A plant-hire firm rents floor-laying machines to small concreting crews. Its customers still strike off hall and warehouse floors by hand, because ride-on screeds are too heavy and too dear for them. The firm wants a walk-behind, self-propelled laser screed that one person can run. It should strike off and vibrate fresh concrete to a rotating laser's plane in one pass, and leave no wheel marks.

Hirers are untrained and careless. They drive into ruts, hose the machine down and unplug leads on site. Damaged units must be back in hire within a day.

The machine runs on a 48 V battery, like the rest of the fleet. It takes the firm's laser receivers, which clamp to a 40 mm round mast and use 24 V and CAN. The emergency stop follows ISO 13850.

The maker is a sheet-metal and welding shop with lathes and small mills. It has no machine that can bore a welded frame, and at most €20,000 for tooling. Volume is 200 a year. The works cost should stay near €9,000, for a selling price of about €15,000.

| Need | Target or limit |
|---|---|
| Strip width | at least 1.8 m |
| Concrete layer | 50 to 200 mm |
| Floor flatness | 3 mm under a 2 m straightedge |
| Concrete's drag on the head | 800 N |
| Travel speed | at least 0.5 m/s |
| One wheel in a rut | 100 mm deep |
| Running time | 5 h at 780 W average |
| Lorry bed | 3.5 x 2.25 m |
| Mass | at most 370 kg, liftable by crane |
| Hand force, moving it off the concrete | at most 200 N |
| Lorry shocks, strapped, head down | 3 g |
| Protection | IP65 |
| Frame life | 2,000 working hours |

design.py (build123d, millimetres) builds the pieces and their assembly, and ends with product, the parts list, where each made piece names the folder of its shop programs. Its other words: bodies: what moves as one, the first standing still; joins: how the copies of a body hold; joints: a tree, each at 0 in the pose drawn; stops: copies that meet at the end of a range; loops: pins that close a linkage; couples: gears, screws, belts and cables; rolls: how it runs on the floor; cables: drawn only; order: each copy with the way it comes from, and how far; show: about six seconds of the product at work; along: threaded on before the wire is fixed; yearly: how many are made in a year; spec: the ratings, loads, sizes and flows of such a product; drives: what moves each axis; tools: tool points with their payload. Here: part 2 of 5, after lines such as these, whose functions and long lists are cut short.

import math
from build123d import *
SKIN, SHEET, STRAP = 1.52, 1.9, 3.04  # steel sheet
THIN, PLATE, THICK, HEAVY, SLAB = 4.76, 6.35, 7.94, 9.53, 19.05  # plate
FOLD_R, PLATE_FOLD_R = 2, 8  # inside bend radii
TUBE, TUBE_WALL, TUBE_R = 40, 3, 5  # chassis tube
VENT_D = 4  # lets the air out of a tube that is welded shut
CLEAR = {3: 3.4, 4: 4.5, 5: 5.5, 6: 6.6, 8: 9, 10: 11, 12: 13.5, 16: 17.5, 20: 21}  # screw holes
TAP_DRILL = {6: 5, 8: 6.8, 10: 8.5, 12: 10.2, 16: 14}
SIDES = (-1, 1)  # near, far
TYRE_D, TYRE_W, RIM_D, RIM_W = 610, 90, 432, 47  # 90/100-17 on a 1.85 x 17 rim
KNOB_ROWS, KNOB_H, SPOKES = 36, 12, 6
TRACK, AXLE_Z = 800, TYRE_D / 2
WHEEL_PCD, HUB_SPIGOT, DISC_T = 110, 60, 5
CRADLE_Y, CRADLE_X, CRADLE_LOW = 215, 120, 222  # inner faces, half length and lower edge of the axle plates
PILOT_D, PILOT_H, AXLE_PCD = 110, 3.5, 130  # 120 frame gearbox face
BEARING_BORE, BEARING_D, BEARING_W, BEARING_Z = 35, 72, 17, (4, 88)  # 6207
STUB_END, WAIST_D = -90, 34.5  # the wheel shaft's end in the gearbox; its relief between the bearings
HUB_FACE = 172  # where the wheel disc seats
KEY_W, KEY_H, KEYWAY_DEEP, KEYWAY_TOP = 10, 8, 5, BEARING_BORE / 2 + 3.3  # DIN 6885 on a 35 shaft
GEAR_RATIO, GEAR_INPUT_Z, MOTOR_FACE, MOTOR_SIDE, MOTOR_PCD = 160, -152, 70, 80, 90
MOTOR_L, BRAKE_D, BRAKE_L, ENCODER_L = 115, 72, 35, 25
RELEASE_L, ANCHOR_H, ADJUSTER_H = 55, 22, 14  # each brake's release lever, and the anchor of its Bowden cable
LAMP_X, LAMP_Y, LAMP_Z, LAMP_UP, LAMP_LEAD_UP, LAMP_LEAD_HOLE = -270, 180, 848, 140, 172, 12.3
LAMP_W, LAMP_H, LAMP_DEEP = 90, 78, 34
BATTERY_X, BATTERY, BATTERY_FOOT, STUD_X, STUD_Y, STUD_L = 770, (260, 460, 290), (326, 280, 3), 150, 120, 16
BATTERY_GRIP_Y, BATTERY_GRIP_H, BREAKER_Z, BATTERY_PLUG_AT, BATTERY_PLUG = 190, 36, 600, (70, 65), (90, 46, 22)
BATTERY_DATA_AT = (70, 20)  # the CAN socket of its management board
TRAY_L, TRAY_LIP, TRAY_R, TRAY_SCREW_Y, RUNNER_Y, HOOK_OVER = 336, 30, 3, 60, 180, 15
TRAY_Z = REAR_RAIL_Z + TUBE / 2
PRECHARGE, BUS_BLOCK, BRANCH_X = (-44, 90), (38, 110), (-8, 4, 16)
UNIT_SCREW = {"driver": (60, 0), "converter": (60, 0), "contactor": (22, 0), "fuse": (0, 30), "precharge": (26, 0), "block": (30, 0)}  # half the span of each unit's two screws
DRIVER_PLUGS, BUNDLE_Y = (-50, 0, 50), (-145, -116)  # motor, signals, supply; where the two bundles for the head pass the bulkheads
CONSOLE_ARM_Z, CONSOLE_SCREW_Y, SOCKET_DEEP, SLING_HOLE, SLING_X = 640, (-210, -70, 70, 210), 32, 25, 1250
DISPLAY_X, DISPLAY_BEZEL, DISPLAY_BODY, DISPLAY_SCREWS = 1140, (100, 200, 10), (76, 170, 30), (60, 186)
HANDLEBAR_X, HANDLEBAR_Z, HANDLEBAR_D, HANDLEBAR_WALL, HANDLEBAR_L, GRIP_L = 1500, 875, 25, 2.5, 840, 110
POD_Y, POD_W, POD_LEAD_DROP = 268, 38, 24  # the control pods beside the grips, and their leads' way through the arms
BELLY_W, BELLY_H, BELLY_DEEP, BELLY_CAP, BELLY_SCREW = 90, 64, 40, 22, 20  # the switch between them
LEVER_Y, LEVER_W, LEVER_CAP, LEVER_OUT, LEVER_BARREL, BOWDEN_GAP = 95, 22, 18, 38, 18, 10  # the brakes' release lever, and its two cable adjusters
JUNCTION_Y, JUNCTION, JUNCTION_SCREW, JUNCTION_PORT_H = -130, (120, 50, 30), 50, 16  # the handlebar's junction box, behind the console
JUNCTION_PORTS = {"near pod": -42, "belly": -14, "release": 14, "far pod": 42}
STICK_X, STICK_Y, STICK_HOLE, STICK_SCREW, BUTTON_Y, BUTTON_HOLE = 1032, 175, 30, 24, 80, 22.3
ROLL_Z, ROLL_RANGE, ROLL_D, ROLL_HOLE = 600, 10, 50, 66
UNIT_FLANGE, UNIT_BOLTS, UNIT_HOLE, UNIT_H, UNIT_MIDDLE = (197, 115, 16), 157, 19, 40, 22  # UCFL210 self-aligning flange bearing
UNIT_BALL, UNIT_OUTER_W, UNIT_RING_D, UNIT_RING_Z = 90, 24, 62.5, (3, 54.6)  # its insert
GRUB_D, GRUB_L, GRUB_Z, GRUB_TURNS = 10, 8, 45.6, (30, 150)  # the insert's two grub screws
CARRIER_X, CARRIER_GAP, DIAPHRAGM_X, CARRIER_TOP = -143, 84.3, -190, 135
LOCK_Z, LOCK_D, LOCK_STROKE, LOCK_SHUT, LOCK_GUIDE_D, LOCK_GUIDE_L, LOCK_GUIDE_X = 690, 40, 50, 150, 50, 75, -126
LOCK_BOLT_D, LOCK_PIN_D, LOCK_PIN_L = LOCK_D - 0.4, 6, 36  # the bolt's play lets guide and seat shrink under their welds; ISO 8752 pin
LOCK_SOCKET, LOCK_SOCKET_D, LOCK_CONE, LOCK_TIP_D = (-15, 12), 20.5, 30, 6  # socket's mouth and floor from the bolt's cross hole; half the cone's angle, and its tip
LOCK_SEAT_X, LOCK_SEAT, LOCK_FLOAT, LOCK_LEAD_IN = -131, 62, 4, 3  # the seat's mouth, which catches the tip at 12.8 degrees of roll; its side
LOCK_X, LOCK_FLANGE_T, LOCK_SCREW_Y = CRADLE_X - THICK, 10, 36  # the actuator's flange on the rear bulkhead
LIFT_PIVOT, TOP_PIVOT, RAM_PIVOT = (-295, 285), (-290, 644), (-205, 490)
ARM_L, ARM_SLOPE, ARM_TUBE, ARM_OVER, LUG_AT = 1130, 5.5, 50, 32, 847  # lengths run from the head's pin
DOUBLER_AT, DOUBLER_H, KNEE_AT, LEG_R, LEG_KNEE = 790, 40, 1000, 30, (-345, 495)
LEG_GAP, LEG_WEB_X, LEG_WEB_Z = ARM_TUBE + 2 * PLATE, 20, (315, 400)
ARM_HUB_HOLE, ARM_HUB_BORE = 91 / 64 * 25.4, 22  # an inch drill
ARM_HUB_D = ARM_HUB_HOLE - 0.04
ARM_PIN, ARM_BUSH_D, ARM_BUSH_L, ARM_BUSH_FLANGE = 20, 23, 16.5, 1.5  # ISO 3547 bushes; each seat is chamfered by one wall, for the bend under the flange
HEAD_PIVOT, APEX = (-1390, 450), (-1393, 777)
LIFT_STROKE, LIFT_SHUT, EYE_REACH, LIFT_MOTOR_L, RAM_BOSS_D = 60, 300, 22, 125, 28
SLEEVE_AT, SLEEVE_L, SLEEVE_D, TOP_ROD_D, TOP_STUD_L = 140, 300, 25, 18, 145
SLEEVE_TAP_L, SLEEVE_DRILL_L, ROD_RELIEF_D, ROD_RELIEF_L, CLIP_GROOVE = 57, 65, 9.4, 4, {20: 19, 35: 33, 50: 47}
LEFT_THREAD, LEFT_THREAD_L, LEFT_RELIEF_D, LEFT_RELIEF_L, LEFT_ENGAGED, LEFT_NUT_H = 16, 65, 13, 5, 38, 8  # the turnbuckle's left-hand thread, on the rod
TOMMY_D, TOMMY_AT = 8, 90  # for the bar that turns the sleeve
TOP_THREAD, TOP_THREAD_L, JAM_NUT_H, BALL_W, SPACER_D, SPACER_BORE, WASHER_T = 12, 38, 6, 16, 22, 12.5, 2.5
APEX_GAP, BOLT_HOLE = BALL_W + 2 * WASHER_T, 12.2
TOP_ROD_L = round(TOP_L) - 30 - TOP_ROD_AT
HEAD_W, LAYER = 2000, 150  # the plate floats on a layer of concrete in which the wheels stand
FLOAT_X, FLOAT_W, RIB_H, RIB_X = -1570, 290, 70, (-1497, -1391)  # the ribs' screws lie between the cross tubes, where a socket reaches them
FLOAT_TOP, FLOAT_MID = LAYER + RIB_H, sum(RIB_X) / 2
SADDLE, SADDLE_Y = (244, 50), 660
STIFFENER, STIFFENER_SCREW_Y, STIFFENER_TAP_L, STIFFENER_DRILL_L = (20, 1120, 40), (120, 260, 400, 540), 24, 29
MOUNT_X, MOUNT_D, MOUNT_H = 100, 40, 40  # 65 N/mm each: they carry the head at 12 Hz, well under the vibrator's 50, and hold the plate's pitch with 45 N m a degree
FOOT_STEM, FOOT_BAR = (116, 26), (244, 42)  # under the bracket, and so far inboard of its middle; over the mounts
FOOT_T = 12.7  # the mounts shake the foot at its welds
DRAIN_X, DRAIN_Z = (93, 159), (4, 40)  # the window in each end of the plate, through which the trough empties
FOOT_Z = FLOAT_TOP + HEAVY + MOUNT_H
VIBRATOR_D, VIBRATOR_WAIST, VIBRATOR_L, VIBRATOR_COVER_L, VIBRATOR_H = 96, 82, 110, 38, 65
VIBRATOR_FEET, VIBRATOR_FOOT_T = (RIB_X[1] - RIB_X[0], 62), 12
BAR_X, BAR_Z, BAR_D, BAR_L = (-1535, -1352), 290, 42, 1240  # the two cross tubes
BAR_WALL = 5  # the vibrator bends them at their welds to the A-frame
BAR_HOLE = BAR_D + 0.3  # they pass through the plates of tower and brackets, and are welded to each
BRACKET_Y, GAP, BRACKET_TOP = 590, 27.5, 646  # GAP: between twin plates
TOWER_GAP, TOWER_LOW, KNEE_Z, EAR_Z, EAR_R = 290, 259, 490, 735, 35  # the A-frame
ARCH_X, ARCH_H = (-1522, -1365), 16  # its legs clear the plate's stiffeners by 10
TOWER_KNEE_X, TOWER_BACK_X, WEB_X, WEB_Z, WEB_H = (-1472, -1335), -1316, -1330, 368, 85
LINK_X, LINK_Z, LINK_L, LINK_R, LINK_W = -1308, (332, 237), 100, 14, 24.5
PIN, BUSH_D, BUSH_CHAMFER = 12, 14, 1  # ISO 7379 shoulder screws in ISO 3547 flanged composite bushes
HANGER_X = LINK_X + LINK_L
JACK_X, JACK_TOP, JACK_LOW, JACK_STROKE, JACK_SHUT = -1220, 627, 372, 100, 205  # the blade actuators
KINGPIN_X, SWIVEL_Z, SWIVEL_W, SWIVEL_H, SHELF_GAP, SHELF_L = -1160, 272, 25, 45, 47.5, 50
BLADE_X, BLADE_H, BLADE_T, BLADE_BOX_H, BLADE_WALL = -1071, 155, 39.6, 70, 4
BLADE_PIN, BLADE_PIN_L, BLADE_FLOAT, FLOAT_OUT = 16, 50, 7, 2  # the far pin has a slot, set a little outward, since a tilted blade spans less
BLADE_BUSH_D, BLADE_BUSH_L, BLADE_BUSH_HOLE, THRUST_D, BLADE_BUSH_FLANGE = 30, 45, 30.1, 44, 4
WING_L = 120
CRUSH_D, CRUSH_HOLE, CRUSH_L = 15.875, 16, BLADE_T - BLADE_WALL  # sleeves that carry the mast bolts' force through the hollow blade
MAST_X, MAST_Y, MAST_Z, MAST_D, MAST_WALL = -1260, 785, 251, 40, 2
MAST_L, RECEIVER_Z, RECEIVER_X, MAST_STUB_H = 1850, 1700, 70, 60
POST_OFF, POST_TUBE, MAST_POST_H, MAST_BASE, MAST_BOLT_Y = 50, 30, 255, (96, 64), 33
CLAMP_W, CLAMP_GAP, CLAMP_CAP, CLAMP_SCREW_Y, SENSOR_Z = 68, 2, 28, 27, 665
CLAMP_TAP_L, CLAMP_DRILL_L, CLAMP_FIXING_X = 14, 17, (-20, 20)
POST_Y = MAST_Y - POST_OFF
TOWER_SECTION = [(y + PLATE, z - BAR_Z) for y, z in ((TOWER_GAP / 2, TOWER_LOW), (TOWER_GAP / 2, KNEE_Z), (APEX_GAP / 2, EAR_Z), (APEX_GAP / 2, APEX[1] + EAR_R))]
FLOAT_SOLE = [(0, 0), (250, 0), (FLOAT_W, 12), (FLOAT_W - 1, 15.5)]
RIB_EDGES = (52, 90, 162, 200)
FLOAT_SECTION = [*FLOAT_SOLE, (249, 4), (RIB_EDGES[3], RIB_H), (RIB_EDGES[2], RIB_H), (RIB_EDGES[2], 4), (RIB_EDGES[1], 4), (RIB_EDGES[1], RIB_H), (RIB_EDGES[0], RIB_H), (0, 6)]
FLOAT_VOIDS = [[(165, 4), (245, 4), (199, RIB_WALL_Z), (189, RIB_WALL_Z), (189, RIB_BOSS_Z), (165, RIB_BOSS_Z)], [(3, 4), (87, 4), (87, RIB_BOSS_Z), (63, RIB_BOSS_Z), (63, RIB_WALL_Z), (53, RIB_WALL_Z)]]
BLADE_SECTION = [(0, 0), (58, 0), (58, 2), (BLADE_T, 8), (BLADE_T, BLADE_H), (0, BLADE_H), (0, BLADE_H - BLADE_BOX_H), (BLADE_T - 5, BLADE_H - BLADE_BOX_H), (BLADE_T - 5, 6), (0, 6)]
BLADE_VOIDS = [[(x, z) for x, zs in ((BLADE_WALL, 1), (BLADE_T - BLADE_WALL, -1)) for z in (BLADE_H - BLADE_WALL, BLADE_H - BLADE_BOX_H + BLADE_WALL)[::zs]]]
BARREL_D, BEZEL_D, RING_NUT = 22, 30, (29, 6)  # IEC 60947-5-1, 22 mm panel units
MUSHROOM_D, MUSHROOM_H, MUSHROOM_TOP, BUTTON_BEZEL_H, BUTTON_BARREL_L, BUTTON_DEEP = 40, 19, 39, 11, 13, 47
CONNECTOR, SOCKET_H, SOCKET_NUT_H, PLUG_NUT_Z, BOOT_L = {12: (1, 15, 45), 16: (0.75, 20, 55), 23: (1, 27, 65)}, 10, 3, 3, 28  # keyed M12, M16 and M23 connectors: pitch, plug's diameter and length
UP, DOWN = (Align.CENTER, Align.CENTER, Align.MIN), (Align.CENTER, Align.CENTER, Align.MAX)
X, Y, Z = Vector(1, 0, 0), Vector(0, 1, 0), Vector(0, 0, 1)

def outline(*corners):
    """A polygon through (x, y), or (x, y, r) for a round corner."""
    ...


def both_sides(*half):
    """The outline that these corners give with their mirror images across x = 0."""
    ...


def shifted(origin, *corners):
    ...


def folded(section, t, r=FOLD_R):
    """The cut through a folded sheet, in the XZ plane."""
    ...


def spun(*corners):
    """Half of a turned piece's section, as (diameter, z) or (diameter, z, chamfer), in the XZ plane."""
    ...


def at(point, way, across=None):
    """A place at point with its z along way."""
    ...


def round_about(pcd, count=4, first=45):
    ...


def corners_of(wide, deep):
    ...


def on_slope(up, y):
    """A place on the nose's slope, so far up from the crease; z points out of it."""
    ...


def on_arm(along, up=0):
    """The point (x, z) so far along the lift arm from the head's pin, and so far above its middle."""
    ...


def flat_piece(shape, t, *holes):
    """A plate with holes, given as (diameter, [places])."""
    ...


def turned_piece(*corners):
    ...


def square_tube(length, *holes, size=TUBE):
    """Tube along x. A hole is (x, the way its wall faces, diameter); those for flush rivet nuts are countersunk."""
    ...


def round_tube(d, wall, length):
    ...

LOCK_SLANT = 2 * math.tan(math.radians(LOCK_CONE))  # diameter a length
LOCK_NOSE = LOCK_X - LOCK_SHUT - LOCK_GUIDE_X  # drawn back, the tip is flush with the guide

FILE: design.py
def make_carrier_web():
    return flat_piece(both_sides((CARRIER_GAP / 2, -45), (CARRIER_GAP / 2, 45)), THICK, (ROLL_D + 0.3, [(0, 0)]))


def make_carrier_cheek():
    (x, z), (ram_x, ram_z), (top_x, top_z) = LIFT_PIVOT, RAM_PIVOT, TOP_PIVOT
    shape = shifted(LIFT_PIVOT, (CARRIER_X, 712), (CARRIER_X, 525), (ram_x + 30, ram_z + 5, 15), (ram_x + 30, ram_z - 20, 25), (x + 30, z - 32, 28), (x - 32, z - 32, 28), (top_x - 26, top_z + 24, 22), (-200, 712, 30))
    return flat_piece(shape, THICK, (ARM_PIN, [(0, 0)]), (PIN, [(ram_x - x, ram_z - z)]), (BOLT_HOLE, [(top_x - x, top_z - z)]))


def make_ram_boss():
    """Carries the lift rod's pin close to the rod's eye."""
    long = (CARRIER_GAP - GAP) / 2
    return turned_piece((PIN, 0), (RAM_BOSS_D, 0, 1), (RAM_BOSS_D, long, 1), (PIN, long))


def make_lock_seat():
    """Its mouth is z = SLAB, and its slot lies upright, along x. It holds the bolt's parallel shank, so that it may stand 2 high or low, and 4 near or far."""
    with BuildPart() as seat:
        with BuildSketch():
            RectangleRounded(LOCK_SEAT, LOCK_SEAT, 10)
            SlotCenterToCenter(LOCK_FLOAT, LOCK_D, mode=Mode.SUBTRACT)
        extrude(amount=SLAB)
        mouth = seat.faces().sort_by(Axis.Z)[-1]
        chamfer(mouth.inner_wires()[0].edges(), LOCK_LEAD_IN, 2 * LOCK_LEAD_IN / LOCK_SLANT, reference=mouth)
    return seat.part


def make_lock_bolt():
    """Its cone draws the head level with 160 N m, friction counted; the shank then goes 10 into the seat, and the load is off the actuator."""
    (mouth, floor), d = LOCK_SOCKET, LOCK_BOLT_D
    with BuildPart() as bolt:
        revolve(spun((0, floor), (LOCK_SOCKET_D, floor), (LOCK_SOCKET_D, mouth, 0.5), (d, mouth, 1), (d, LOCK_NOSE - (d - LOCK_TIP_D) / LOCK_SLANT), (LOCK_TIP_D, LOCK_NOSE), (0, LOCK_NOSE)), Axis.Z)
        with Locations(at((0, 0, 0), Y)):
            Hole(LOCK_PIN_D / 2)
    return bolt.part


# ---------------------------------------------------------------- Lift linkage

BODY_HUB_L, HEAD_HUB_L = (gap - 2 * ARM_BUSH_FLANGE - 1 for gap in (CARRIER_GAP, TOWER_GAP))
HEAD_PIN_GRIP, HEAD_PIN_D = TOWER_GAP + 2 * PLATE + 1.2, ARM_PIN - 0.04
SPACER_L = (CARRIER_GAP - BALL_W) / 2
ARM_MID = (ARM_L - ARM_OVER) / 2


def make_lift_arm():
    return square_tube(ARM_L + ARM_OVER, *((-ARM_MID, Y * s, ARM_HUB_HOLE) for s in SIDES), size=ARM_TUBE)


def make_arm_doubler():
    """Strengthens the tube from the lugs to the knee, and spaces the legs so that the actuator passes between them."""
    long, half = ARM_L - DOUBLER_AT, DOUBLER_H / 2
    return flat_piece(outline((0, -6, 4), (50, -half), (long, -half), (long, half), (50, half), (0, 6, 4)), PLATE)


def make_arm_leg():
    (x, z), half = LIFT_PIVOT, DOUBLER_H / 2 - 6
    shape = shifted(LIFT_PIVOT, (x - LEG_R, z - LEG_R, 28), (x + LEG_R, z - LEG_R, 28), on_arm(ARM_L, half), (*on_arm(KNEE_AT, half), 6), (*on_arm(KNEE_AT, -half), 6), (*LEG_KNEE, 40))
    return flat_piece(shape, PLATE, (ARM_HUB_D + 0.3, [(0, 0)]))


def make_leg_web():
    """Two of them close the legs to a box, against twisting."""
    return flat_piece(both_sides((LEG_GAP / 2, 0), (LEG_GAP / 2, LEG_WEB_Z[1] - LEG_WEB_Z[0])), THIN)


def make_body_hub():
    end = BODY_HUB_L / 2
    return turned_piece((ARM_BUSH_D, -end, ARM_BUSH_FLANGE), (ARM_HUB_D, -end, 0.5), (ARM_HUB_D, end, 0.5), (ARM_BUSH_D, end, ARM_BUSH_FLANGE))


def make_head_hub():
    end, seat = HEAD_HUB_L / 2, HEAD_HUB_L / 2 - ARM_BUSH_L - 2
    return turned_piece((ARM_BUSH_D, -end, ARM_BUSH_FLANGE), (ARM_HUB_D, -end, 0.5), (ARM_HUB_D, end, 0.5), (ARM_BUSH_D, end, ARM_BUSH_FLANGE), (ARM_BUSH_D, seat), (ARM_HUB_BORE, seat), (ARM_HUB_BORE, -seat), (ARM_BUSH_D, -seat))


def make_head_pin():
    half, d = HEAD_PIN_GRIP / 2, HEAD_PIN_D
    end = [(d, half), (CLIP_GROOVE[ARM_PIN], half), (CLIP_GROOVE[ARM_PIN], half + 1.3), (d, half + 1.3), (d, half + 5, 1), (0, half + 5)]  # DIN 471 groove
    return turned_piece(*((c[0], -c[1], *c[2:]) for c in end[::-1]), *end)


def make_top_link_sleeve():
    """A turnbuckle: right-hand on the stud, left-hand on the rod. Eight turns each way give 30 mm, or 5.3 degrees of the head's pitch against the body; jam nuts lock it."""
    with BuildPart() as sleeve:
        revolve(spun((0, 0), (SLEEVE_D, 0, 2), (SLEEVE_D, SLEEVE_L, 1), (0, SLEEVE_L)), Axis.Z)
        for d, end in ((TOP_THREAD, at((0, 0, 0), -Z)), (LEFT_THREAD, Pos(0, 0, SLEEVE_L))):
            with Locations(end):
                Hole(d / 2, SLEEVE_TAP_L)
                Hole(TAP_DRILL[d] / 2, SLEEVE_DRILL_L)
        with Locations(at((0, 0, TOMMY_AT), Y)):
            Hole(TOMMY_D / 2)
    return sleeve.part


def make_top_link_rod():
    shoulder, neck = TOP_ROD_L - TOP_THREAD_L, LEFT_THREAD_L + LEFT_RELIEF_L
    return turned_piece((0, 0), (LEFT_THREAD, 0, 1), (LEFT_THREAD, LEFT_THREAD_L), (LEFT_RELIEF_D, LEFT_THREAD_L), (LEFT_RELIEF_D, neck), (TOP_ROD_D, neck, 0.5),
                        (TOP_ROD_D, shoulder, 1), (ROD_RELIEF_D, shoulder), (ROD_RELIEF_D, shoulder + ROD_RELIEF_L), (TOP_THREAD, shoulder + ROD_RELIEF_L), (TOP_THREAD, TOP_ROD_L, 1), (0, TOP_ROD_L))


def make_spacer():
    return turned_piece((SPACER_BORE, 0), (SPACER_D, 0, 0.5), (SPACER_D, SPACER_L - 5), (15.5, SPACER_L), (SPACER_BORE, SPACER_L))


# ---------------------------------------------------------------- Head frame: one aluminium weldment, since every kilogram here is 9 N more at the handlebar


def make_near_tower_plate():
    """A leg of the A-frame. Its y runs toward the tail, from the arm's pin; z = 0 is at the cross tubes."""
    origin, (front, back), (apex_x, apex_z) = (HEAD_PIVOT[0], BAR_Z), TOWER_KNEE_X, APEX
    toe, (leg_y, _), knee, ear, _ = BAR_X[0] - EAR_R, *TOWER_SECTION
    leg, top = Plane((leg_y, 0, 0), x_dir=Y, z_dir=X), Plane((ear[0], 0, 0), x_dir=Y, z_dir=X)
    rise, long = Vector(ear[0] - knee[0], 0, ear[1] - knee[1]).normalized(), math.dist(knee, ear)
    lean = Plane((knee[0], 0, knee[1]), x_dir=Y, z_dir=Y.cross(rise))
    with BuildPart() as plate:
        extrude(Pos(0, toe - origin[0], 0) * folded(TOWER_SECTION, PLATE, PLATE_FOLD_R), amount=TOWER_BACK_X - toe, dir=Y)
        around = shifted(origin, (toe - 9, TOWER_LOW - 9), (TOWER_BACK_X + 9, TOWER_LOW - 9), (TOWER_BACK_X + 9, KNEE_Z + 6), (toe - 9, KNEE_Z + 6))
        arch = (ARCH_X[0], TOWER_LOW, 15), (ARCH_X[0] + ARCH_H, TOWER_LOW + ARCH_H, 10), (ARCH_X[1] - ARCH_H, TOWER_LOW + ARCH_H, 10), (ARCH_X[1], TOWER_LOW, 15)
        kept = shifted(origin, (toe, TOWER_LOW, 31), *arch, (TOWER_BACK_X, TOWER_LOW, 30), (TOWER_BACK_X, KNEE_Z - 50, 30), (back, KNEE_Z - 10), (back, KNEE_Z + 20), (front, KNEE_Z + 20), (front, BAR_Z + EAR_R, 25), (toe, BAR_Z + EAR_R, 33))
        extrude(leg * (around - kept), amount=20, both=True, mode=Mode.SUBTRACT)
        for low, high, out in ((front, apex_x - EAR_R, toe - 9), (back, apex_x + EAR_R, TOWER_BACK_X + 9)):
            extrude(lean * shifted((origin[0], 0), (low, 0), (low, 10), (high, long - 10), (high, long + 10), (out, long + 10), (out, 0)), amount=20, both=True, mode=Mode.SUBTRACT)
        around = shifted(origin, (toe - 9, EAR_Z - 4), (TOWER_BACK_X + 9, EAR_Z - 4), (TOWER_BACK_X + 9, apex_z + 50), (toe - 9, apex_z + 50))
        kept = shifted(origin, (apex_x - EAR_R, EAR_Z - 9), (apex_x + EAR_R, EAR_Z - 9), (apex_x + EAR_R, apex_z + EAR_R, EAR_R - 1), (apex_x - EAR_R, apex_z + EAR_R, EAR_R - 1))
        extrude(top * (around - kept), amount=10, both=True, mode=Mode.SUBTRACT)
        for d, (x, z) in (*((BAR_HOLE, (x, BAR_Z)) for x in BAR_X), (ARM_PIN, HEAD_PIVOT), (BOLT_HOLE, APEX)):
            with Locations(at((0, x - origin[0], z - BAR_Z), X)):
                Hole(d / 2)
    return plate.part


def make_far_tower_plate():
    with BuildPart() as plate:
        add(mirror(make_near_tower_plate(), Plane.YZ, mode=Mode.PRIVATE))
    return plate.part


def make_tower_web():
    return flat_piece(both_sides((TOWER_GAP / 2, -WEB_H / 2), (TOWER_GAP / 2, WEB_H / 2)), PLATE)


def make_bracket_plate():
    origin, low, toe, back, nose = (LINK_X, LINK_Z[0]), BAR_Z - EAR_R, BAR_X[0] - EAR_R, LINK_X + 20, JACK_X + 19
    left, right, seat = FLOAT_MID - FOOT_STEM[0] / 2 - 3, FLOAT_MID + FOOT_STEM[0] / 2 + 3, FOOT_Z + FOOT_T  # the notch for the foot
    shape = shifted(origin, (toe, low, 34), (left, low, 8), (left, seat, 3), (right, seat, 3), (right, low, 8), (-1345, low, 10), (-1328, LINK_Z[1] - 20, 10), (back, LINK_Z[1] - 20, 18), (back, JACK_TOP - 19, 12), (nose, JACK_TOP - 19, 18), (nose, BRACKET_TOP, 18),
                    (-1352, BRACKET_TOP, 25), (-1402, BAR_Z + EAR_R, 50), (toe, BAR_Z + EAR_R, 34))
    return flat_piece(shape, PLATE, (BAR_HOLE, [(x - LINK_X, BAR_Z - origin[1]) for x in BAR_X]), (PIN, [(x - LINK_X, z - origin[1]) for x, z in (*((LINK_X, z) for z in LINK_Z), (JACK_X, JACK_TOP))]))


def make_bracket_foot():
    """Its bar stands on the mounts, clear of the cross tubes' ends; its stem runs inboard, along y, under the bracket."""
    stem, end, (long, wide) = FOOT_STEM[0] / 2, SADDLE_Y - BRACKET_Y + FOOT_STEM[1], FOOT_BAR
    return flat_piece(both_sides((long / 2, -wide / 2, 18), (long / 2, wide / 2, 18), (stem, wide / 2, 10), (stem, end, 6)), FOOT_T, (CLEAR[8], [(s * MOUNT_X, 0) for s in SIDES]))


def make_head_tube():
    return round_tube(BAR_D, BAR_WALL, BAR_L)


# ---------------------------------------------------------------- Vibrating plate and blade

SADDLE_SCREWS = [(x, s * SADDLE_Y) for s in SIDES for x in RIB_X]
STIFFENER_SCREWS = [(x, s * y) for x in RIB_X for s in SIDES for y in STIFFENER_SCREW_Y]
BLADE_BUSHES_Y = (-BRACKET_Y, BRACKET_Y + FLOAT_OUT)
MAST_BOLTS_Y = [s * POST_Y + k * MAST_BOLT_Y for s in SIDES for k in SIDES]


def make_vibrating_plate():
    with BuildPart() as plate:
        with BuildSketch(Plane.XZ):
            add(outline(*FLOAT_SECTION))
            add([outline(*void) for void in FLOAT_VOIDS], mode=Mode.SUBTRACT)
        extrude(amount=HEAD_W / 2, both=True)
        with Locations(*((x - FLOAT_X, y, RIB_H) for x, y in SADDLE_SCREWS + STIFFENER_SCREWS)):
            Hole(4, 20)
    return plate.part


def make_plate_end():
    """Shuts the hollow ribs against slurry, and leaves the trough between them open."""
    (left, right), (low, high) = DRAIN_X, DRAIN_Z
    shape = outline(*FLOAT_SOLE, (245, 12, 10), (RIB_EDGES[3], RIB_H, 20), (RIB_EDGES[0], RIB_H, 20), (0, 6))
    return flat_piece(shape - outline((left, low, 3), (right, low, 3), (right, high, 10), (left, high, 10)), STRAP)


def make_saddle():
    long, wide = SADDLE
    return flat_piece(both_sides((long / 2, -wide / 2, 5), (long / 2, wide / 2, 5)), HEAVY, (CLEAR[8], [*((x - FLOAT_MID, 0) for x in RIB_X), *((s * MOUNT_X, 0) for s in SIDES)]))


def make_stiffener():
    """One on each rib; they carry the vibrator, and treble the plate's stiffness where it bends.

    The first bending mode is 162 Hz in air, 108 with 13 kg of concrete a metre and 83 with 30; the vibrator runs at 50.
    """
    with BuildPart() as bar:
        Box(*STIFFENER, align=UP)
        with Locations(*((0, s * y) for s in SIDES for y in STIFFENER_SCREW_Y)):
            Hole(CLEAR[8] / 2)
        with Locations(*((0, s * VIBRATOR_FEET[1] / 2, STIFFENER[2]) for s in SIDES)):
            Hole(4, STIFFENER_TAP_L)
            Hole(TAP_DRILL[8] / 2, STIFFENER_DRILL_L)
    return bar.part

def make_blade():
    with BuildPart() as blade:
        with BuildSketch(Plane.XZ):
            add(outline(*BLADE_SECTION))
            add([outline(*void) for void in BLADE_VOIDS], mode=Mode.SUBTRACT)
        extrude(amount=HEAD_W / 2, both=True)
        with BuildSketch(Plane.YZ):
            with Locations(*((y, SWIVEL_Z - LAYER) for y in BLADE_BUSHES_Y)):
                Circle(BLADE_BUSH_HOLE / 2)
            with Locations(*((y, SWIVEL_Z - LAYER) for y in MAST_BOLTS_Y)):
                Circle(CLEAR[8] / 2)
        extrude(amount=BLADE_T, mode=Mode.SUBTRACT)
        with Locations(*(at((BLADE_T, y, SWIVEL_Z - LAYER), X) for y in MAST_BOLTS_Y)):
            Hole(CRUSH_HOLE / 2, BLADE_WALL + 1)
    return blade.part


def blade_bush(slot):
    """Bedded in epoxy through both of the blade's walls; the flange's seat is z = 0."""
    flange, end = -BLADE_BUSH_FLANGE, BLADE_BUSH_L - BLADE_BUSH_FLANGE
    with BuildPart() as bush:
        revolve(spun((0, flange), (THRUST_D, flange, 0.5), (THRUST_D, 0), (BLADE_BUSH_D, 0), (BLADE_BUSH_D, end, 0.5), (0, end)), Axis.Z)
        with BuildSketch(Plane.XY.offset(flange)):
            SlotCenterToCenter(slot, BLADE_PIN) if slot else Circle(BLADE_PIN / 2)
        extrude(amount=BLADE_BUSH_L, mode=Mode.SUBTRACT)
    return bush.part


def make_near_blade_bush():
    return blade_bush(0)


def make_far_blade_bush():
    return blade_bush(BLADE_FLOAT)


def make_thrust_washer():
    """One on each end of a blade bush; it covers the slot against mortar."""
    return flat_piece(Face(Wire.make_circle(THRUST_D / 2)), SHEET, (BLADE_PIN + 0.3, [(0, 0)]))


def make_blade_sleeve():
    return turned_piece((CLEAR[8], 0), (CRUSH_D, 0, 0.3), (CRUSH_D, CRUSH_L, 0.3), (CLEAR[8], CRUSH_L))


def make_blade_wing():
    """Keeps the concrete from running off the blade's end."""
    return flat_piece(outline((0, 0), (WING_L, 0, 8), (WING_L, BLADE_H - 5, 8), (BLADE_T, BLADE_H), (0, BLADE_H)), THIN)


def make_blade_link():
    with BuildPart() as link:
        with BuildSketch():
            SlotCenterToCenter(LINK_L, 2 * LINK_R)
        extrude(amount=LINK_W)
        with GridLocations(LINK_L, 0, 2, 1):
            Hole(BUSH_D / 2)
        chamfer(link.edges().filter_by(GeomType.CIRCLE).filter_by(lambda e: e.radius < LINK_R - 1), BUSH_CHAMFER)
    return link.part


def make_hanger_plate():
    pin_x, pin_z, low, back, shelf = JACK_X - HANGER_X, JACK_LOW - LINK_Z[0], LINK_Z[1] - LINK_Z[0], KINGPIN_X + SHELF_L / 2 - HANGER_X, SWIVEL_Z - LINK_Z[0]
    shape = outline((pin_x - 18, pin_z + 18, 16), (pin_x + 20, pin_z + 18, 16), (28, shelf + 40, 15), (back, shelf + 40, 8), (back, shelf - 40, 8), (20, low - 18, 15), (-18, low - 18, 16), (-18, 10, 20), (pin_x - 18, pin_z - 12, 15))
    return flat_piece(shape, PLATE, (PIN, [(0, 0), (0, low), (pin_x, pin_z)]))


def make_hanger_shelf():
    return flat_piece(both_sides((SHELF_L / 2, -GAP / 2), (SHELF_L / 2, GAP / 2)), PLATE, (PIN, [(0, 0)]))


SWIVEL_NOSE, SWIVEL_BACK, SWIVEL_TAP_L, SWIVEL_DRILL_L = 16, BLADE_X - BLADE_BUSH_FLANGE - SHEET - KINGPIN_X, 22, 28


def make_swivel():
    with BuildPart() as swivel:
        with Locations((-SWIVEL_NOSE, 0, 0)):
            Box(SWIVEL_NOSE + SWIVEL_BACK, SWIVEL_W, SWIVEL_H, align=(Align.MIN, Align.CENTER, Align.CENTER))
        Hole(BUSH_D / 2)
        chamfer(swivel.edges().filter_by(GeomType.CIRCLE), BUSH_CHAMFER)
        with Locations(at((SWIVEL_BACK, 0, 0), X)):
            Hole(6, SWIVEL_TAP_L)
            Hole(TAP_DRILL[12] / 2, SWIVEL_DRILL_L)
    return swivel.part


# ---------------------------------------------------------------- Masts

MAST_ARM_L = BLADE_X - PLATE - MAST_X - POST_TUBE / 2


def make_mast():
    return round_tube(MAST_D, MAST_WALL, MAST_L)


def make_mast_base():
    wide, high = MAST_BASE
    return flat_piece(both_sides((wide / 2, -high / 2, 6), (wide / 2, high / 2, 6)), PLATE, (CLEAR[8], [(s * MAST_BOLT_Y, 0) for s in SIDES]))


def make_mast_arm():
    return square_tube(MAST_ARM_L, (0, -Z, VENT_D), size=POST_TUBE)


def make_mast_post():
    return square_tube(MAST_POST_H, (15 - MAST_POST_H / 2, Z, VENT_D), size=POST_TUBE)


def make_post_cap():
    return flat_piece(both_sides((CLAMP_W / 2, -POST_TUBE / 2, TUBE_R), (CLAMP_W / 2, POST_TUBE / 2, TUBE_R)), HEAVY, (8, [(x, 0) for x in CLAMP_FIXING_X]))


def make_mast_foot():
    """Its y runs from the mast to the post."""
    return flat_piece(both_sides((25, -25, 24), (25, POST_OFF + 21, 6)), PLATE, (16.3, [(0, 0)]))


def make_mast_stub():
    d = MAST_D - 2 * MAST_WALL - 0.6
    return turned_piece((0, 1 - PLATE), (16, 1 - PLATE, 0.5), (16, 0), (d, 0, 0.5), (d, MAST_STUB_H, 2), (0, MAST_STUB_H))


def make_mast_clamp():
    """Its y runs from the mast to the post."""
    with BuildPart() as clamp:
        extrude(both_sides((CLAMP_W / 2, CLAMP_GAP / 2), (CLAMP_W / 2, POST_OFF + POST_TUBE / 2, 8)), amount=SLAB, dir=Z)
        Hole(MAST_D / 2)
        with Locations(*((x, POST_OFF) for x in CLAMP_FIXING_X)):
            Hole(CLEAR[8] / 2)
        with Locations(*(at((s * CLAMP_SCREW_Y, CLAMP_GAP / 2, SLAB / 2), -Y) for s in SIDES)):
            Hole(3, CLAMP_TAP_L)
            Hole(TAP_DRILL[6] / 2, CLAMP_DRILL_L)
    return clamp.part


def make_clamp_cap():
    with BuildPart() as cap:
        extrude(both_sides((CLAMP_W / 2, -CLAMP_CAP, 1), (CLAMP_W / 2, -CLAMP_GAP / 2)), amount=SLAB, dir=Z)
        Hole(MAST_D / 2)
        with Locations(*(at((s * CLAMP_SCREW_Y, 0, SLAB / 2), Y) for s in SIDES)):
            Hole(CLEAR[6] / 2)
    return cap.part


# ---------------------------------------------------------------- Bought units

DISC_Z = CRADLE_Y + THICK + HUB_FACE - TRACK / 2


def make_tyre():
    bead, crown, half = RIM_D / 2, TYRE_D / 2 - KNOB_H, TYRE_W / 2 - 3
    with BuildPart() as tyre:
        for wall, mode in ((0, Mode.ADD), (7, Mode.SUBTRACT)):
            side = [(bead + wall, RIM_W / 2 - wall), (bead + 13, RIM_W / 2 - wall), (bead + 32, half - wall, 24 - wall), (crown - 12 - wall, half - wall, 18 - wall), (crown - wall, 14, 30 - wall)]
            revolve(Plane.XZ * outline(*side, *((c[0], -c[1], *c[2:]) for c in side[::-1])), Axis.Z, mode=mode)
        for first, places in ((0, (0,)), (0.5, (-21, 21))):  # tread blocks, in staggered rows
            with PolarLocations(TYRE_D / 2 - 8.3 - 2 * first, KNOB_ROWS, 270 + first * 360 / KNOB_ROWS), Locations(*((0, 0, z) for z in places)):
                Box(16, 22, 18)
        with PolarLocations(crown - 9, KNOB_ROWS, 270), Locations(*((0, 0, s * (TYRE_W / 2 - 5.5)) for s in SIDES)):
            Box(28, 24, 11)
    return tyre.part


def make_rim():
    bead, half = RIM_D / 2, RIM_W / 2
    side = [(bead, half), (bead + 12, half), (bead + 12, half + 3), (bead - 3, half + 3), (bead - 10, 10)]
    with BuildPart() as rim:
        revolve(Plane.XZ * outline(*side, *((r, -z) for r, z in side[::-1])), Axis.Z)
        with BuildSketch(Plane.XY.offset(DISC_Z)):
            Circle(bead - 9)
            Circle(HUB_SPIGOT / 2, mode=Mode.SUBTRACT)
            with PolarLocations(0, SPOKES):
                add(outline((84, -20, 12), (186, -76, 18), (194, 0, 150), (186, 76, 18), (84, 20, 12)), mode=Mode.SUBTRACT)
            with Locations(*round_about(WHEEL_PCD)):
                Circle(CLEAR[12] / 2, mode=Mode.SUBTRACT)
        extrude(amount=DISC_T)
        with Locations(at((bead - 9, 0, 6), -X)):
            Cylinder(3.5, 28, align=UP)  # valve
    return rim.part


def make_gearbox():
    """In the axle's frame; the motor stands on its +y face."""
    with BuildPart() as box:
        with BuildSketch(Plane.XY.offset(-THICK)):
            RectangleRounded(120, 120, 14)
        extrude(amount=-22)
        revolve(spun((0, PILOT_H - THICK), (PILOT_D - 0.04, PILOT_H - THICK, 0.5), (PILOT_D - 0.04, -THICK - 2), (115, -THICK - 2), (115, GEAR_INPUT_Z + 47), (0, GEAR_INPUT_Z + 47)), Axis.Z)
        with BuildSketch(Plane.XY.offset(GEAR_INPUT_Z)):
            RectangleRounded(100, 100, 12)
        extrude(amount=48, both=True)
        revolve(spun((0, 0), (50.1, 0), (50.1, -60), (92.2, -60), (92.2, -100), (20.1, -100), (20.1, GEAR_INPUT_Z), (0, GEAR_INPUT_Z)), Axis.Z, mode=Mode.SUBTRACT)
        with Locations(at((0, MOTOR_FACE, GEAR_INPUT_Z), Y)):
            Box(MOTOR_SIDE, MOTOR_SIDE, 22, align=DOWN)
            CounterBoreHole(18.1, 35.02, 4, MOTOR_FACE - 10)
            with Locations((0, 0, -15)):
                Cylinder(26.1, 10.2, mode=Mode.SUBTRACT)  # the input's bearing
            with Locations(*round_about(MOTOR_PCD)):
                Hole(3, 14)
        with Locations(*((x, y, -THICK) for x, y in round_about(AXLE_PCD))):
            Hole(4, 18)
    return box.part


def make_gearbox_output():
    with BuildPart() as output:
        revolve(spun((BEARING_BORE, -THICK, 0.5), (50, -THICK), (50, -60.2), (92, -60.2), (92, -99.8), (20, -99.8), (20, GEAR_INPUT_Z + 1), (0, GEAR_INPUT_Z + 1), (0, STUB_END - 2), (BEARING_BORE, STUB_END - 2)), Axis.Z)
        with Locations((0, 0, STUB_END)):
            Box(KEYWAY_TOP, KEY_W, -STUB_END, align=(Align.MIN, Align.CENTER, Align.MIN), mode=Mode.SUBTRACT)
    return output.part


def make_gearbox_input():
    """In the motor's frame: z = 0 is the motor's face."""
    with BuildPart() as sleeve:
        revolve(spun((0, 10.5 - MOTOR_FACE), (36, 10.5 - MOTOR_FACE), (36, -20), (52, -20), (52, -10), (36, -10), (36, -5), (19, -5, 0.5), (19, -37), (0, -37)), Axis.Z)
        Box(12.3, 6, 37, align=(Align.MIN, Align.CENTER, Align.MAX), mode=Mode.SUBTRACT)  # DIN 6885 keyway
    return sleeve.part


def make_motor_case():
    with BuildPart() as case:
        with BuildSketch():
            RectangleRounded(MOTOR_SIDE, MOTOR_SIDE, 6)
        extrude(amount=MOTOR_L)
        Cylinder(35, 3, align=DOWN)
        with Locations(*((x * 1.15, y * 1.15, 10) for x, y in round_about(MOTOR_PCD))):
            Box(22, 22, MOTOR_L, align=UP, mode=Mode.SUBTRACT)
        with Locations(*round_about(MOTOR_PCD)):
            Hole(CLEAR[6] / 2)
        with Locations(*((s * (MOTOR_SIDE / 2 + 7), 0, MOTOR_L - 20) for s in SIDES)):
            Box(14, 24, 24)  # power socket; either side takes the plug
        revolve(spun((0, -3), (19.1, -3), (19.1, 15), (44, 15), (44, MOTOR_L - 15), (15.1, MOTOR_L - 15), (15.1, MOTOR_L), (0, MOTOR_L)), Axis.Z, mode=Mode.SUBTRACT)
    return case.part


def make_motor_rotor():
    with BuildPart() as rotor:
        revolve(spun((0, -35), (19, -35, 0.5), (19, 15.2), (43, 15.2), (43, MOTOR_L - 15.2), (15, MOTOR_L - 15.2), (15, MOTOR_L + BRAKE_L + 10), (0, MOTOR_L + BRAKE_L + 10)), Axis.Z)
        with BuildSketch(Plane((6, 0, -20), x_dir=Z, z_dir=X)):
            SlotOverall(25, 6)  # its key, 6 x 6
        extrude(amount=6)
    return rotor.part


def make_motor_brake():
    """With its release stirrup, which springs back, and the anchor of the Bowden cable that pulls it."""
    middle, rim = MOTOR_L + BRAKE_L / 2, BRAKE_D / 2 - 4
    with BuildPart() as brake:
        revolve(spun((16, MOTOR_L), (BRAKE_D, MOTOR_L), (BRAKE_D, MOTOR_L + BRAKE_L, 1), (16, MOTOR_L + BRAKE_L)), Axis.Z)
        with BuildSketch(Plane.XY.offset(middle)):
            Circle(BRAKE_D / 2 + 4)
            Circle(BRAKE_D / 2 + 1, mode=Mode.SUBTRACT)
            Rectangle(BRAKE_D, 2 * BRAKE_D, align=(Align.MAX, Align.CENTER), mode=Mode.SUBTRACT)
        extrude(amount=6, both=True)
        with Locations(*(at((3, s * (BRAKE_D / 2 - 2), middle), Y * s) for s in SIDES)):
            Cylinder(5, 6, align=UP)  # pivots
        with Locations(at((BRAKE_D / 2 + 2, 0, middle), X)):
            Cylinder(4, RELEASE_L - BRAKE_D / 2 - 2, align=UP)
        with Locations((RELEASE_L, 0, middle)):
            Sphere(5)
        anchor = outline((rim, -2), (rim + 3, -2), (rim + 3, ANCHOR_H - 3, 3), (RELEASE_L + 7, ANCHOR_H - 3), (RELEASE_L + 7, ANCHOR_H), (rim, ANCHOR_H, 6))
        extrude(Plane.XZ * Pos(0, MOTOR_L + BRAKE_L) * anchor, amount=7, both=True)
        with Locations((RELEASE_L, 0, MOTOR_L + BRAKE_L + ANCHOR_H)):
            Cylinder(4, ADJUSTER_H, align=UP)
            Hole(1, ADJUSTER_H)
    return brake.part


def make_motor_encoder():
    low = MOTOR_L + BRAKE_L
    return turned_piece((16, low), (62, low), (62, low + ENCODER_L, 3), (0, low + ENCODER_L), (0, low + 12), (16, low + 12))


def make_roll_bearing_housing():
    """Its back seats on z = 0, and its bolts lie on x."""
    long, wide, t = UNIT_FLANGE
    with BuildPart() as housing:
        with BuildSketch():
            Circle(wide / 2)
            with GridLocations(UNIT_BOLTS, 0, 2, 1):
                Circle((long - UNIT_BOLTS) / 2)
            make_hull()
        extrude(amount=t)
        with Locations((0, 0, t)):
            Cone(wide / 2 - 2, 0.46 * wide, UNIT_H - t, align=UP)
        with Locations(Pos(0, 0, (t + UNIT_H) / 2 + 1) * Rot(0, 0, 50) * Rot(0, 90, 0)):
            Cylinder(3.5, wide / 2 + 8, align=UP)  # grease nipple
        with Locations((0, 0, UNIT_MIDDLE)):
            Sphere(UNIT_BALL / 2 + 0.05, mode=Mode.SUBTRACT)  # the insert swivels by 2 degrees in this seat
        Cylinder(0.43 * wide, 0.7 * t, mode=Mode.SUBTRACT)
        with GridLocations(UNIT_BOLTS, 0, 2, 1):
            Hole(UNIT_HOLE / 2)
    return housing.part


def make_roll_bearing_outer_ring():
    with BuildPart() as ring:
        with Locations((0, 0, UNIT_MIDDLE)):
            Sphere(UNIT_BALL / 2)
            Cylinder(UNIT_BALL, UNIT_OUTER_W, mode=Mode.INTERSECT)
        Hole(UNIT_RING_D / 2 + 0.05)
    return ring.part


GRUBS = [Rot(0, 0, turn) * at((ROLL_D / 2 - 0.01 + GRUB_L, 0, GRUB_Z), X) for turn in GRUB_TURNS]


def make_roll_bearing_inner_ring():
    low, high = UNIT_RING_Z
    with BuildPart() as ring:
        revolve(spun((ROLL_D, low, 0.5), (UNIT_RING_D, low, 0.6), (UNIT_RING_D, high, 0.6), (ROLL_D, high, 0.5)), Axis.Z)
        with Locations(*GRUBS):
            Hole(GRUB_D / 2, GRUB_L + 2)
    return ring.part


def grub_screw():
    with BuildPart() as screw:
        revolve(spun((0, -GRUB_L), (GRUB_D, -GRUB_L, 0.6), (GRUB_D, 0), (0, 0)), Axis.Z)
        extrude(hexagon(5), amount=3.1, dir=-Z, mode=Mode.SUBTRACT)
    return screw.part


LIFT_SIZES, JACK_SIZES, LOCK_SIZES = (50, 50), (36, 30), (36, 30)  # the actuators' tube and gear housing
TIE_SCREW, TIE_SCREW_DEEP, EYE_W = 4, 8, GAP - 1


def tie_screws(tube, z):
    """Where the two screws that hold an actuator's motor enter the gear housing."""
    return [(-tube - 2, s * (tube / 2 - 7), z) for s in SIDES]


def side_socket(tube, gear, back):
    return at((-tube / 2 - 1, tube / 2 + 4, back + gear / 2), Y, Z)


UNIT_SOCKET = {  # each unit's connector and its place on the unit
    "lift": (23, side_socket(*LIFT_SIZES, EYE_REACH)), "lock": (12, side_socket(*LOCK_SIZES, LOCK_FLANGE_T)), "blade": (16, at((-JACK_SIZES[0] - 2, 0, EYE_REACH), -Z)),
    "tilt": (12, at((0, 25, 18), Y)), "receiver": (12, at((RECEIVER_X, 0, 0), -Z)), "battery": (12, at((*BATTERY_DATA_AT, BATTERY[2]), Z, -X)),
}


def socket(kind):
    size, place = UNIT_SOCKET[kind]
    return place * turned_piece((0, 0), (size, 0), (size, SOCKET_H, 0.5), (0, SOCKET_H))


def actuator_case(kind, shut, rod, tube, gear, flange=0):
    """The rear pin is the origin and runs along y, or a flange stands on z = 0; the rod points to +z and the motor lies at -x."""
    back = flange or EYE_REACH
    with BuildPart() as case:
        with BuildSketch(Plane.XY.offset(back)):
            with Locations((-tube / 2 - 1, 0)):
                SlotCenterToCenter(tube + 2, tube + 8)
        extrude(amount=gear)
        fillet(case.edges().filter_by(Plane.XY), 2.5)
        if flange:
            with BuildSketch():
                RectangleRounded(tube + 8, 2 * LOCK_SCREW_Y + 16, 6)
            extrude(amount=flange)
            with GridLocations(0, 2 * LOCK_SCREW_Y, 1, 2):
                Hole(3)
        else:
            Box(24, EYE_W, 24, align=UP)
            with Locations(at((0, 0, 0), Y)):
                Cylinder(12, EYE_W)
                Hole(PIN / 2 + 0.05)
        with Locations((0, 0, back + gear)):
            Cylinder(tube / 2, shut - gear - back - EYE_REACH, align=UP)
        with Locations((0, 0, shut - EYE_REACH)):
            Cylinder(tube / 2 + 1.5, 12, align=DOWN)  # cap with the wiper
            Hole(rod / 2 + 0.1, shut - gear - 2 * EYE_REACH)
        with Locations(*tie_screws(tube, back + gear)):
            Cylinder(TIE_SCREW / 2, TIE_SCREW_DEEP + 2, align=DOWN, mode=Mode.SUBTRACT)
        add(socket(kind))
    return case.part


def actuator_motor(tube, gear, long, back=EYE_REACH):
    with BuildPart() as motor:
        with Locations((-tube - 2, 0, back + gear)):
            Cylinder(tube / 2, long, align=UP)
        fillet(motor.edges().group_by(Axis.Z)[-1], 3)
        with Locations(*tie_screws(tube, back + gear)):
            Cylinder(TIE_SCREW / 2, TIE_SCREW_DEEP, align=DOWN)
        with Locations(*tie_screws(tube, back + gear + long)):
            Cylinder(3.5, 2, align=UP)
    return motor.part


def actuator_rod(shut, rod, gear, eye=0):
    """Its pin is the origin; eye: the width of its eye, if it has one."""
    with BuildPart() as ram:
        with Locations((0, 0, -14 if eye else 10)):
            Cylinder(rod / 2, shut - gear - (37 if eye else 13), align=DOWN)
        if eye:
            Box(18, min(eye, 15), 15, align=DOWN)
        with Locations(at((0, 0, 0), Y)):
            if eye:
                Cylinder(12, eye)
            Hole(PIN / 2 + 0.05 if eye else 3.2)
    return ram.part


def make_lift_actuator_case():
    return actuator_case("lift", LIFT_SHUT, 25, *LIFT_SIZES)


def make_lift_actuator_motor():
    return actuator_motor(*LIFT_SIZES, LIFT_MOTOR_L)


def make_lift_actuator_rod():
    return actuator_rod(LIFT_SHUT, 25, LIFT_SIZES[1], EYE_W)


def make_blade_actuator_case():
    return actuator_case("blade", JACK_SHUT, 20, *JACK_SIZES)


def make_blade_actuator_motor():
    return actuator_motor(*JACK_SIZES, 75)


def make_blade_actuator_rod():
    return actuator_rod(JACK_SHUT, 20, JACK_SIZES[1], EYE_W)


def make_lock_actuator_case():
    return actuator_case("lock", LOCK_SHUT, 20, *LOCK_SIZES, LOCK_FLANGE_T)


def make_lock_actuator_motor():
    return actuator_motor(*LOCK_SIZES, 75, LOCK_FLANGE_T)


def make_lock_actuator_rod():
    return actuator_rod(LOCK_SHUT, 20, LOCK_SIZES[1])


def make_vibrator_case():
    """Its axis is z, and its feet lie at -y. Its waist lets a socket down onto the bolts, and its feet pass between the cross tubes."""
    half, (span, pitch), seat = VIBRATOR_L / 2, VIBRATOR_FEET, VIBRATOR_FOOT_T - VIBRATOR_H
    with BuildPart() as case:
        Cylinder(VIBRATOR_WAIST / 2 - 3, VIBRATOR_L)
        with Locations(*((0, 0, z) for z in (-32, -16, 0, 16, 32))):
            Cylinder(VIBRATOR_WAIST / 2, 8)  # ribs
        with Locations(*((0, 0, s * (half - 4)) for s in SIDES)):
            Cylinder(VIBRATOR_D / 2 + 2, 8)  # end shields
        extrude(both_sides((span / 2 + 10, -VIBRATOR_H), (span / 2 + 10, seat), (30, seat), (30, -20)), amount=pitch / 2 + 12, both=True)
        with Locations((0, VIBRATOR_WAIST / 2 + 2, 0)):
            Box(36, 22, 50)  # terminal box
        Cylinder(30, VIBRATOR_L - 30, mode=Mode.SUBTRACT)
        Hole(10.05)
        with Locations(*(at((x, seat, z), Y) for x, z in corners_of(span, pitch))):
            Hole(CLEAR[8] / 2, VIBRATOR_FOOT_T)
    return case.part


def make_vibrator_cover():
    """It clears the shaft after 33, and has 52 to the A-frame."""
    d, long = VIBRATOR_D, VIBRATOR_COVER_L
    return turned_piece((d - 4, 0), (d, 0), (d, long, 5), (0, long), (0, long - 2), (d - 4, long - 2, 4))


def make_vibrator_rotor():
    """Two half discs, 0.0233 kg m in all, give 2.3 kN at 3000 rpm."""
    with BuildPart() as rotor:
        Cylinder(10, VIBRATOR_L + 66)
        Cylinder(29, VIBRATOR_L - 30.4)
        with Locations(*((0, 0, s * (VIBRATOR_L / 2 + 17)) for s in SIDES)):
            Cylinder(44, 28, 180, rotation=(0, 0, 180), align=(Align.CENTER, Align.MIN, Align.CENTER))
            Cylinder(18, 28)
    return rotor.part


def make_receiver():
    """The mast's axis is z."""
    with BuildPart() as receiver:
        with Locations((RECEIVER_X, 0, 0)):
            Cylinder(38, 60, align=UP)
            Cylinder(26, 220, align=UP)
        with Locations((RECEIVER_X, 0, 220)):
            Cylinder(38, 40, align=UP)
        for z in (15, 225):  # sliding clamps
            with BuildSketch(Plane.XY.offset(z)):
                Circle(28)
                Rectangle(RECEIVER_X, 30, align=(Align.MIN, Align.CENTER))
            extrude(amount=30)
        with Locations(at((-20, 0, 240), -X)):
            Cylinder(10, 15, align=UP)
        Hole(MAST_D / 2 + 0.15)
        with Locations(at((-35, 0, 240), -X)):
            Hole(4, 17)
        add(socket("receiver"))
    return receiver.part


def make_receiver_window():
    return turned_piece((66, 60), (72, 60), (72, 220), (66, 220))


def boxed_unit(size, screw, r=3):
    """A unit that stands on z = 0, with two M4 holes underneath."""
    with BuildPart() as unit:
        with BuildSketch():
            RectangleRounded(*size[:2], r)
        extrude(amount=size[2])
        with Locations(*(at((s * screw[0], s * screw[1], 0), -Z) for s in SIDES)):
            Hole(2, 8)
    return unit.part


def make_motor_driver():
    with BuildPart() as driver:
        add(boxed_unit((150, 36, 72), UNIT_SCREW["driver"]))
        with Locations((0, 18, 40)), GridLocations(10, 0, 13, 1):
            Box(6, 16, 56, mode=Mode.SUBTRACT)  # fins
        with Locations(*((x, 0, 72) for x in DRIVER_PLUGS)):
            Box(36, 14, 8, align=UP)  # plugs: motor, encoder and bus, supply
    return driver.part


def make_converter():
    with BuildPart() as converter:
        add(boxed_unit((160, 50, 66), UNIT_SCREW["converter"]))
        with Locations(*((x, 0, 66) for x in (-55, 55))):
            Box(30, 16, 10, align=UP)
    return converter.part


def make_contactor():
    with BuildPart() as contactor:
        add(boxed_unit((64, 56, 8), UNIT_SCREW["contactor"]))
        with Locations((0, 0, 8)):
            Cylinder(26, 50, align=UP)
        with Locations(*((x, 0, 58) for x in (-13, 13))):
            Cylinder(5, 12, align=UP)
    return contactor.part


def make_fuse_holder():
    with BuildPart() as holder:
        add(boxed_unit((32, 84, 28), UNIT_SCREW["fuse"]))
        with Locations(*((0, y, 28) for y in (-28, 28))):
            Cylinder(5, 10, align=UP)
    return holder.part


def make_precharge_relay():
    return boxed_unit((72, 48, 26), UNIT_SCREW["precharge"], 6)


def make_bus_block():
    with BuildPart() as block:
        add(boxed_unit((84, 60, 34), UNIT_SCREW["block"]))
        with Locations((0, 0, 34)), GridLocations(0, 30, 1, 2):
            Box(76, 14, 6, align=UP)  # plus and minus bars
        with Locations(*((x, -17, 34) for x in BRANCH_X)):
            Box(5, 19, 16, align=UP)  # a fuse for each driver
    return block.part


def make_battery():
    """Its breaker, at the tail, cuts off every lead of the machine."""
    long, _, high = BATTERY
    with BuildPart() as battery:
        Box(*BATTERY, align=UP)
        fillet(battery.edges().filter_by(Axis.X), 8)
        Box(*BATTERY_FOOT, align=UP)
        with GridLocations(2 * STUD_X, 2 * STUD_Y, 2, 2):
            Hole(CLEAR[6] / 2)
        with Locations(*((s * STUD_X, 0) for s in SIDES)):
            Box(BATTERY_FOOT[0] - 2 * STUD_X + 10, 2 * TRAY_SCREW_Y + 30, BATTERY_FOOT[2], align=UP, mode=Mode.SUBTRACT)  # four feet remain
        for s in SIDES:  # handles
            hoop = both_sides((75, 0), (75, BATTERY_GRIP_H, 16)) - both_sides((65, -1), (65, BATTERY_GRIP_H - 10, 8))
            extrude(Plane.XZ.offset(s * BATTERY_GRIP_Y) * Pos(0, high) * hoop, amount=8, both=True)
        with Locations(at((long / 2, 0, BREAKER_Z - TRAY_Z - STRAP), X)):
            Box(40, 60, 18, align=UP)  # breaker
            Box(16, 22, 26, align=UP)
        with Locations((*BATTERY_PLUG_AT, high)):
            Box(*BATTERY_PLUG, align=UP)
        add(socket("battery"))
    return battery.part


def make_charge_socket():
    """With its cap on; the panel's outer face is z = 0."""
    return turned_piece((0, -SOCKET_DEEP), (19, -SOCKET_DEEP, 1), (19, -BUTTON_BARREL_L), (BARREL_D, -BUTTON_BARREL_L), (BARREL_D, 0), (BEZEL_D, 0), (BEZEL_D, 3), (27, 3), (27, 17, 2), (0, 17))


def make_display():
    """The panel's outer face is z = 0. Its keys work laser or hand control, each side's grade, vibrator, lock and lamps; it shows beam, grade, charge and faults."""
    wide, long, high = DISPLAY_BEZEL
    with BuildPart() as display:
        with BuildSketch():
            RectangleRounded(wide, long, 8)
        extrude(amount=high)
        with BuildSketch():
            RectangleRounded(*DISPLAY_BODY[:2], 4)
        extrude(amount=-DISPLAY_BODY[2])
        with Locations((0, 0, high)):
            Box(60, 100, 2, mode=Mode.SUBTRACT)  # screen
            with GridLocations(21, 144, 4, 2):
                Box(15, 22, 2)
        with Locations(*(at((x, y, 0), -Z) for x, y in corners_of(*DISPLAY_SCREWS))):
            Hole(2, 8)
    return display.part


def make_control_pod():
    """The bar's axis is z, toward the grip, and x points up. Its rocker drives this side's wheel and its two buttons the lift, while the lever under the grip is held."""
    with BuildPart() as pod:
        extrude(outline((-36, -22, 8), (24, -22, 8), (24, 22, 8), (-36, 22, 8)), amount=POD_W, dir=Z)
        extrude(Plane.XZ * outline((-36, POD_W - 14), (-50, POD_W + 10, 12), (-50, POD_W + 100, 3), (-43, POD_W + 100, 3), (-43, POD_W + 12, 8), (-33, POD_W)), amount=8, both=True)
        with Locations((24, 0, POD_W - 12)):
            Box(14, 30, 16)
        with Locations(*(at((24, s * 9, 9), X) for s in SIDES)):
            Cylinder(5, 3, align=UP)
        Hole(HANDLEBAR_D / 2)
    return pod.part


BELLY_SCREWS = [(-BELLY_CAP, 0, s * BELLY_SCREW) for s in SIDES]
LEVER_SCREWS = [(-LEVER_CAP, s * BELLY_SCREW, LEVER_W / 2) for s in SIDES]


def make_belly_switch():
    """The bar's axis is y. Pressed by the operator's body, it sends the machine away from him and then stops it."""
    with BuildPart() as switch:
        with Locations((CLAMP_GAP / 2, 0, 0)):
            Box(BELLY_DEEP, BELLY_W, BELLY_H, align=(Align.MIN, Align.CENTER, Align.CENTER))
        with Locations(at((0, 0, 0), Y)):
            Hole(HANDLEBAR_D / 2)
        with Locations(*(at((CLAMP_GAP / 2, 0, z), -X) for _, _, z in BELLY_SCREWS)):
            Hole(3, 17)
        with BuildSketch(Plane.YZ.offset(CLAMP_GAP / 2 + BELLY_DEEP)):  # the pad
            RectangleRounded(2 * BELLY_W, BELLY_H + 6, 16)
        extrude(amount=20)
        fillet(switch.edges().group_by(Axis.X)[-1], 8)
    return switch.part


def make_belly_switch_cap():
    with BuildPart() as cap:
        with Locations((-BELLY_CAP, 0, 0)):
            Box(BELLY_CAP - CLAMP_GAP / 2, 40, BELLY_H - 8, align=(Align.MIN, Align.CENTER, Align.CENTER))
        with Locations(at((0, 0, 0), Y)):
            Hole(HANDLEBAR_D / 2)
        with Locations(*(at(point, X) for point in BELLY_SCREWS)):
            Hole(CLEAR[6] / 2)
    return cap.part


def make_release_lever():
    """The bar's axis is z, and x points toward the head. Squeezed, it lifts both wheel brakes, so that a dead machine can be pushed, and its switch bars driving. It has no latch."""
    ear = BELLY_SCREW + 8
    with BuildPart() as lever:
        extrude(outline((CLAMP_GAP / 2, -ear), (20, -ear, 4), (24, -11), (LEVER_OUT + 12, -11, 4), (LEVER_OUT + 12, 11, 4), (24, 11), (20, ear, 4), (CLAMP_GAP / 2, ear)), amount=LEVER_W, dir=Z)
        extrude(Plane.XZ * outline((20, LEVER_W - 2), (LEVER_OUT + 10, LEVER_W - 2), (58, 50, 20), (78, 135, 3), (70, 137, 3), (48, 52, 20)), amount=6, both=True)
        with Locations(*((LEVER_OUT, s * BOWDEN_GAP / 2) for s in SIDES)):
            Cylinder(4, LEVER_BARREL, align=DOWN)
        Hole(HANDLEBAR_D / 2)
        with Locations(*(at((CLAMP_GAP / 2, y, z), -X) for _, y, z in LEVER_SCREWS)):
            Hole(3, 15)
    return lever.part


def make_lever_cap():
    ear = BELLY_SCREW + 8
    with BuildPart() as cap:
        extrude(outline((-LEVER_CAP, -ear, 2), (-CLAMP_GAP / 2, -ear), (-CLAMP_GAP / 2, ear), (-LEVER_CAP, ear, 2)), amount=LEVER_W, dir=Z)
        Hole(HANDLEBAR_D / 2)
        with Locations(*(at(point, X) for point in LEVER_SCREWS)):
            Hole(CLEAR[6] / 2)
    return cap.part


def make_junction_box():
    """Its terminals join the leads of both pods, the belly switch and the release lever to the ten cores of the bar's lead, which leaves at -y."""
    with BuildPart() as box:
        add(boxed_unit(JUNCTION, (JUNCTION_SCREW, 0), 6))
        with Locations(*(Pos(x, 0, JUNCTION[2]) for x in JUNCTION_PORTS.values()), at((0, -JUNCTION[1] / 2, JUNCTION[2] / 2), -Y)):
            Cylinder(8, JUNCTION_PORT_H, align=UP)  # glands
    return box.part


def make_tilt_sensor():
    with BuildPart() as sensor:
        Box(56, 50, 55, align=UP)
        fillet(sensor.edges().filter_by(Axis.Z), 4)
        with Locations(*(at((x, 0, 0), -Z) for x in CLAMP_FIXING_X)):
            Hole(4, 14)
        add(socket("tilt"))
    return sensor.part


def make_joystick():
    """The panel's underside is z = 0."""
    with BuildPart() as stick:
        Box(40, 60, 45, align=DOWN)
        revolve(spun((0, 0), (29, 0), (29, 10), (14, 26), (14, 30), (28, 42), (28, 64, 6), (0, 64)), Axis.Z)
        with Locations(*((0, s * STICK_SCREW) for s in SIDES)):
            Hole(2, 10)
    return stick.part


LAMP_PIVOT, LAMP_SCREW_L = (on_slope(LAMP_UP, 0).inverse() * Pos(LAMP_X, 0, LAMP_Z)).position, 8


def make_lamp():
    """It shines toward -x; its pivots lie on y."""
    with BuildPart() as lamp:
        with BuildSketch(Plane.YZ):
            RectangleRounded(LAMP_W, LAMP_H, 10)
        extrude(amount=LAMP_DEEP / 2, both=True)
        with BuildSketch(Plane.YZ.offset(-LAMP_DEEP / 2)):
            RectangleRounded(LAMP_W - 8, LAMP_H - 8, 6)
        extrude(amount=3, mode=Mode.SUBTRACT)
        with Locations((LAMP_DEEP / 2, 0, 0)), GridLocations(0, 10, 1, 7):
            Box(16, 6, LAMP_H, mode=Mode.SUBTRACT)  # fins
        with Locations(*(at((0, s * LAMP_W / 2, 0), Y * s) for s in SIDES)):
            Hole(3, LAMP_SCREW_L + 2)
    return lamp.part


def make_lamp_lens():
    with BuildPart() as lens:
        with BuildSketch(Plane.YZ.offset(-LAMP_DEEP / 2)):
            RectangleRounded(LAMP_W - 8, LAMP_H - 8, 6)
        extrude(amount=3)
    return lens.part
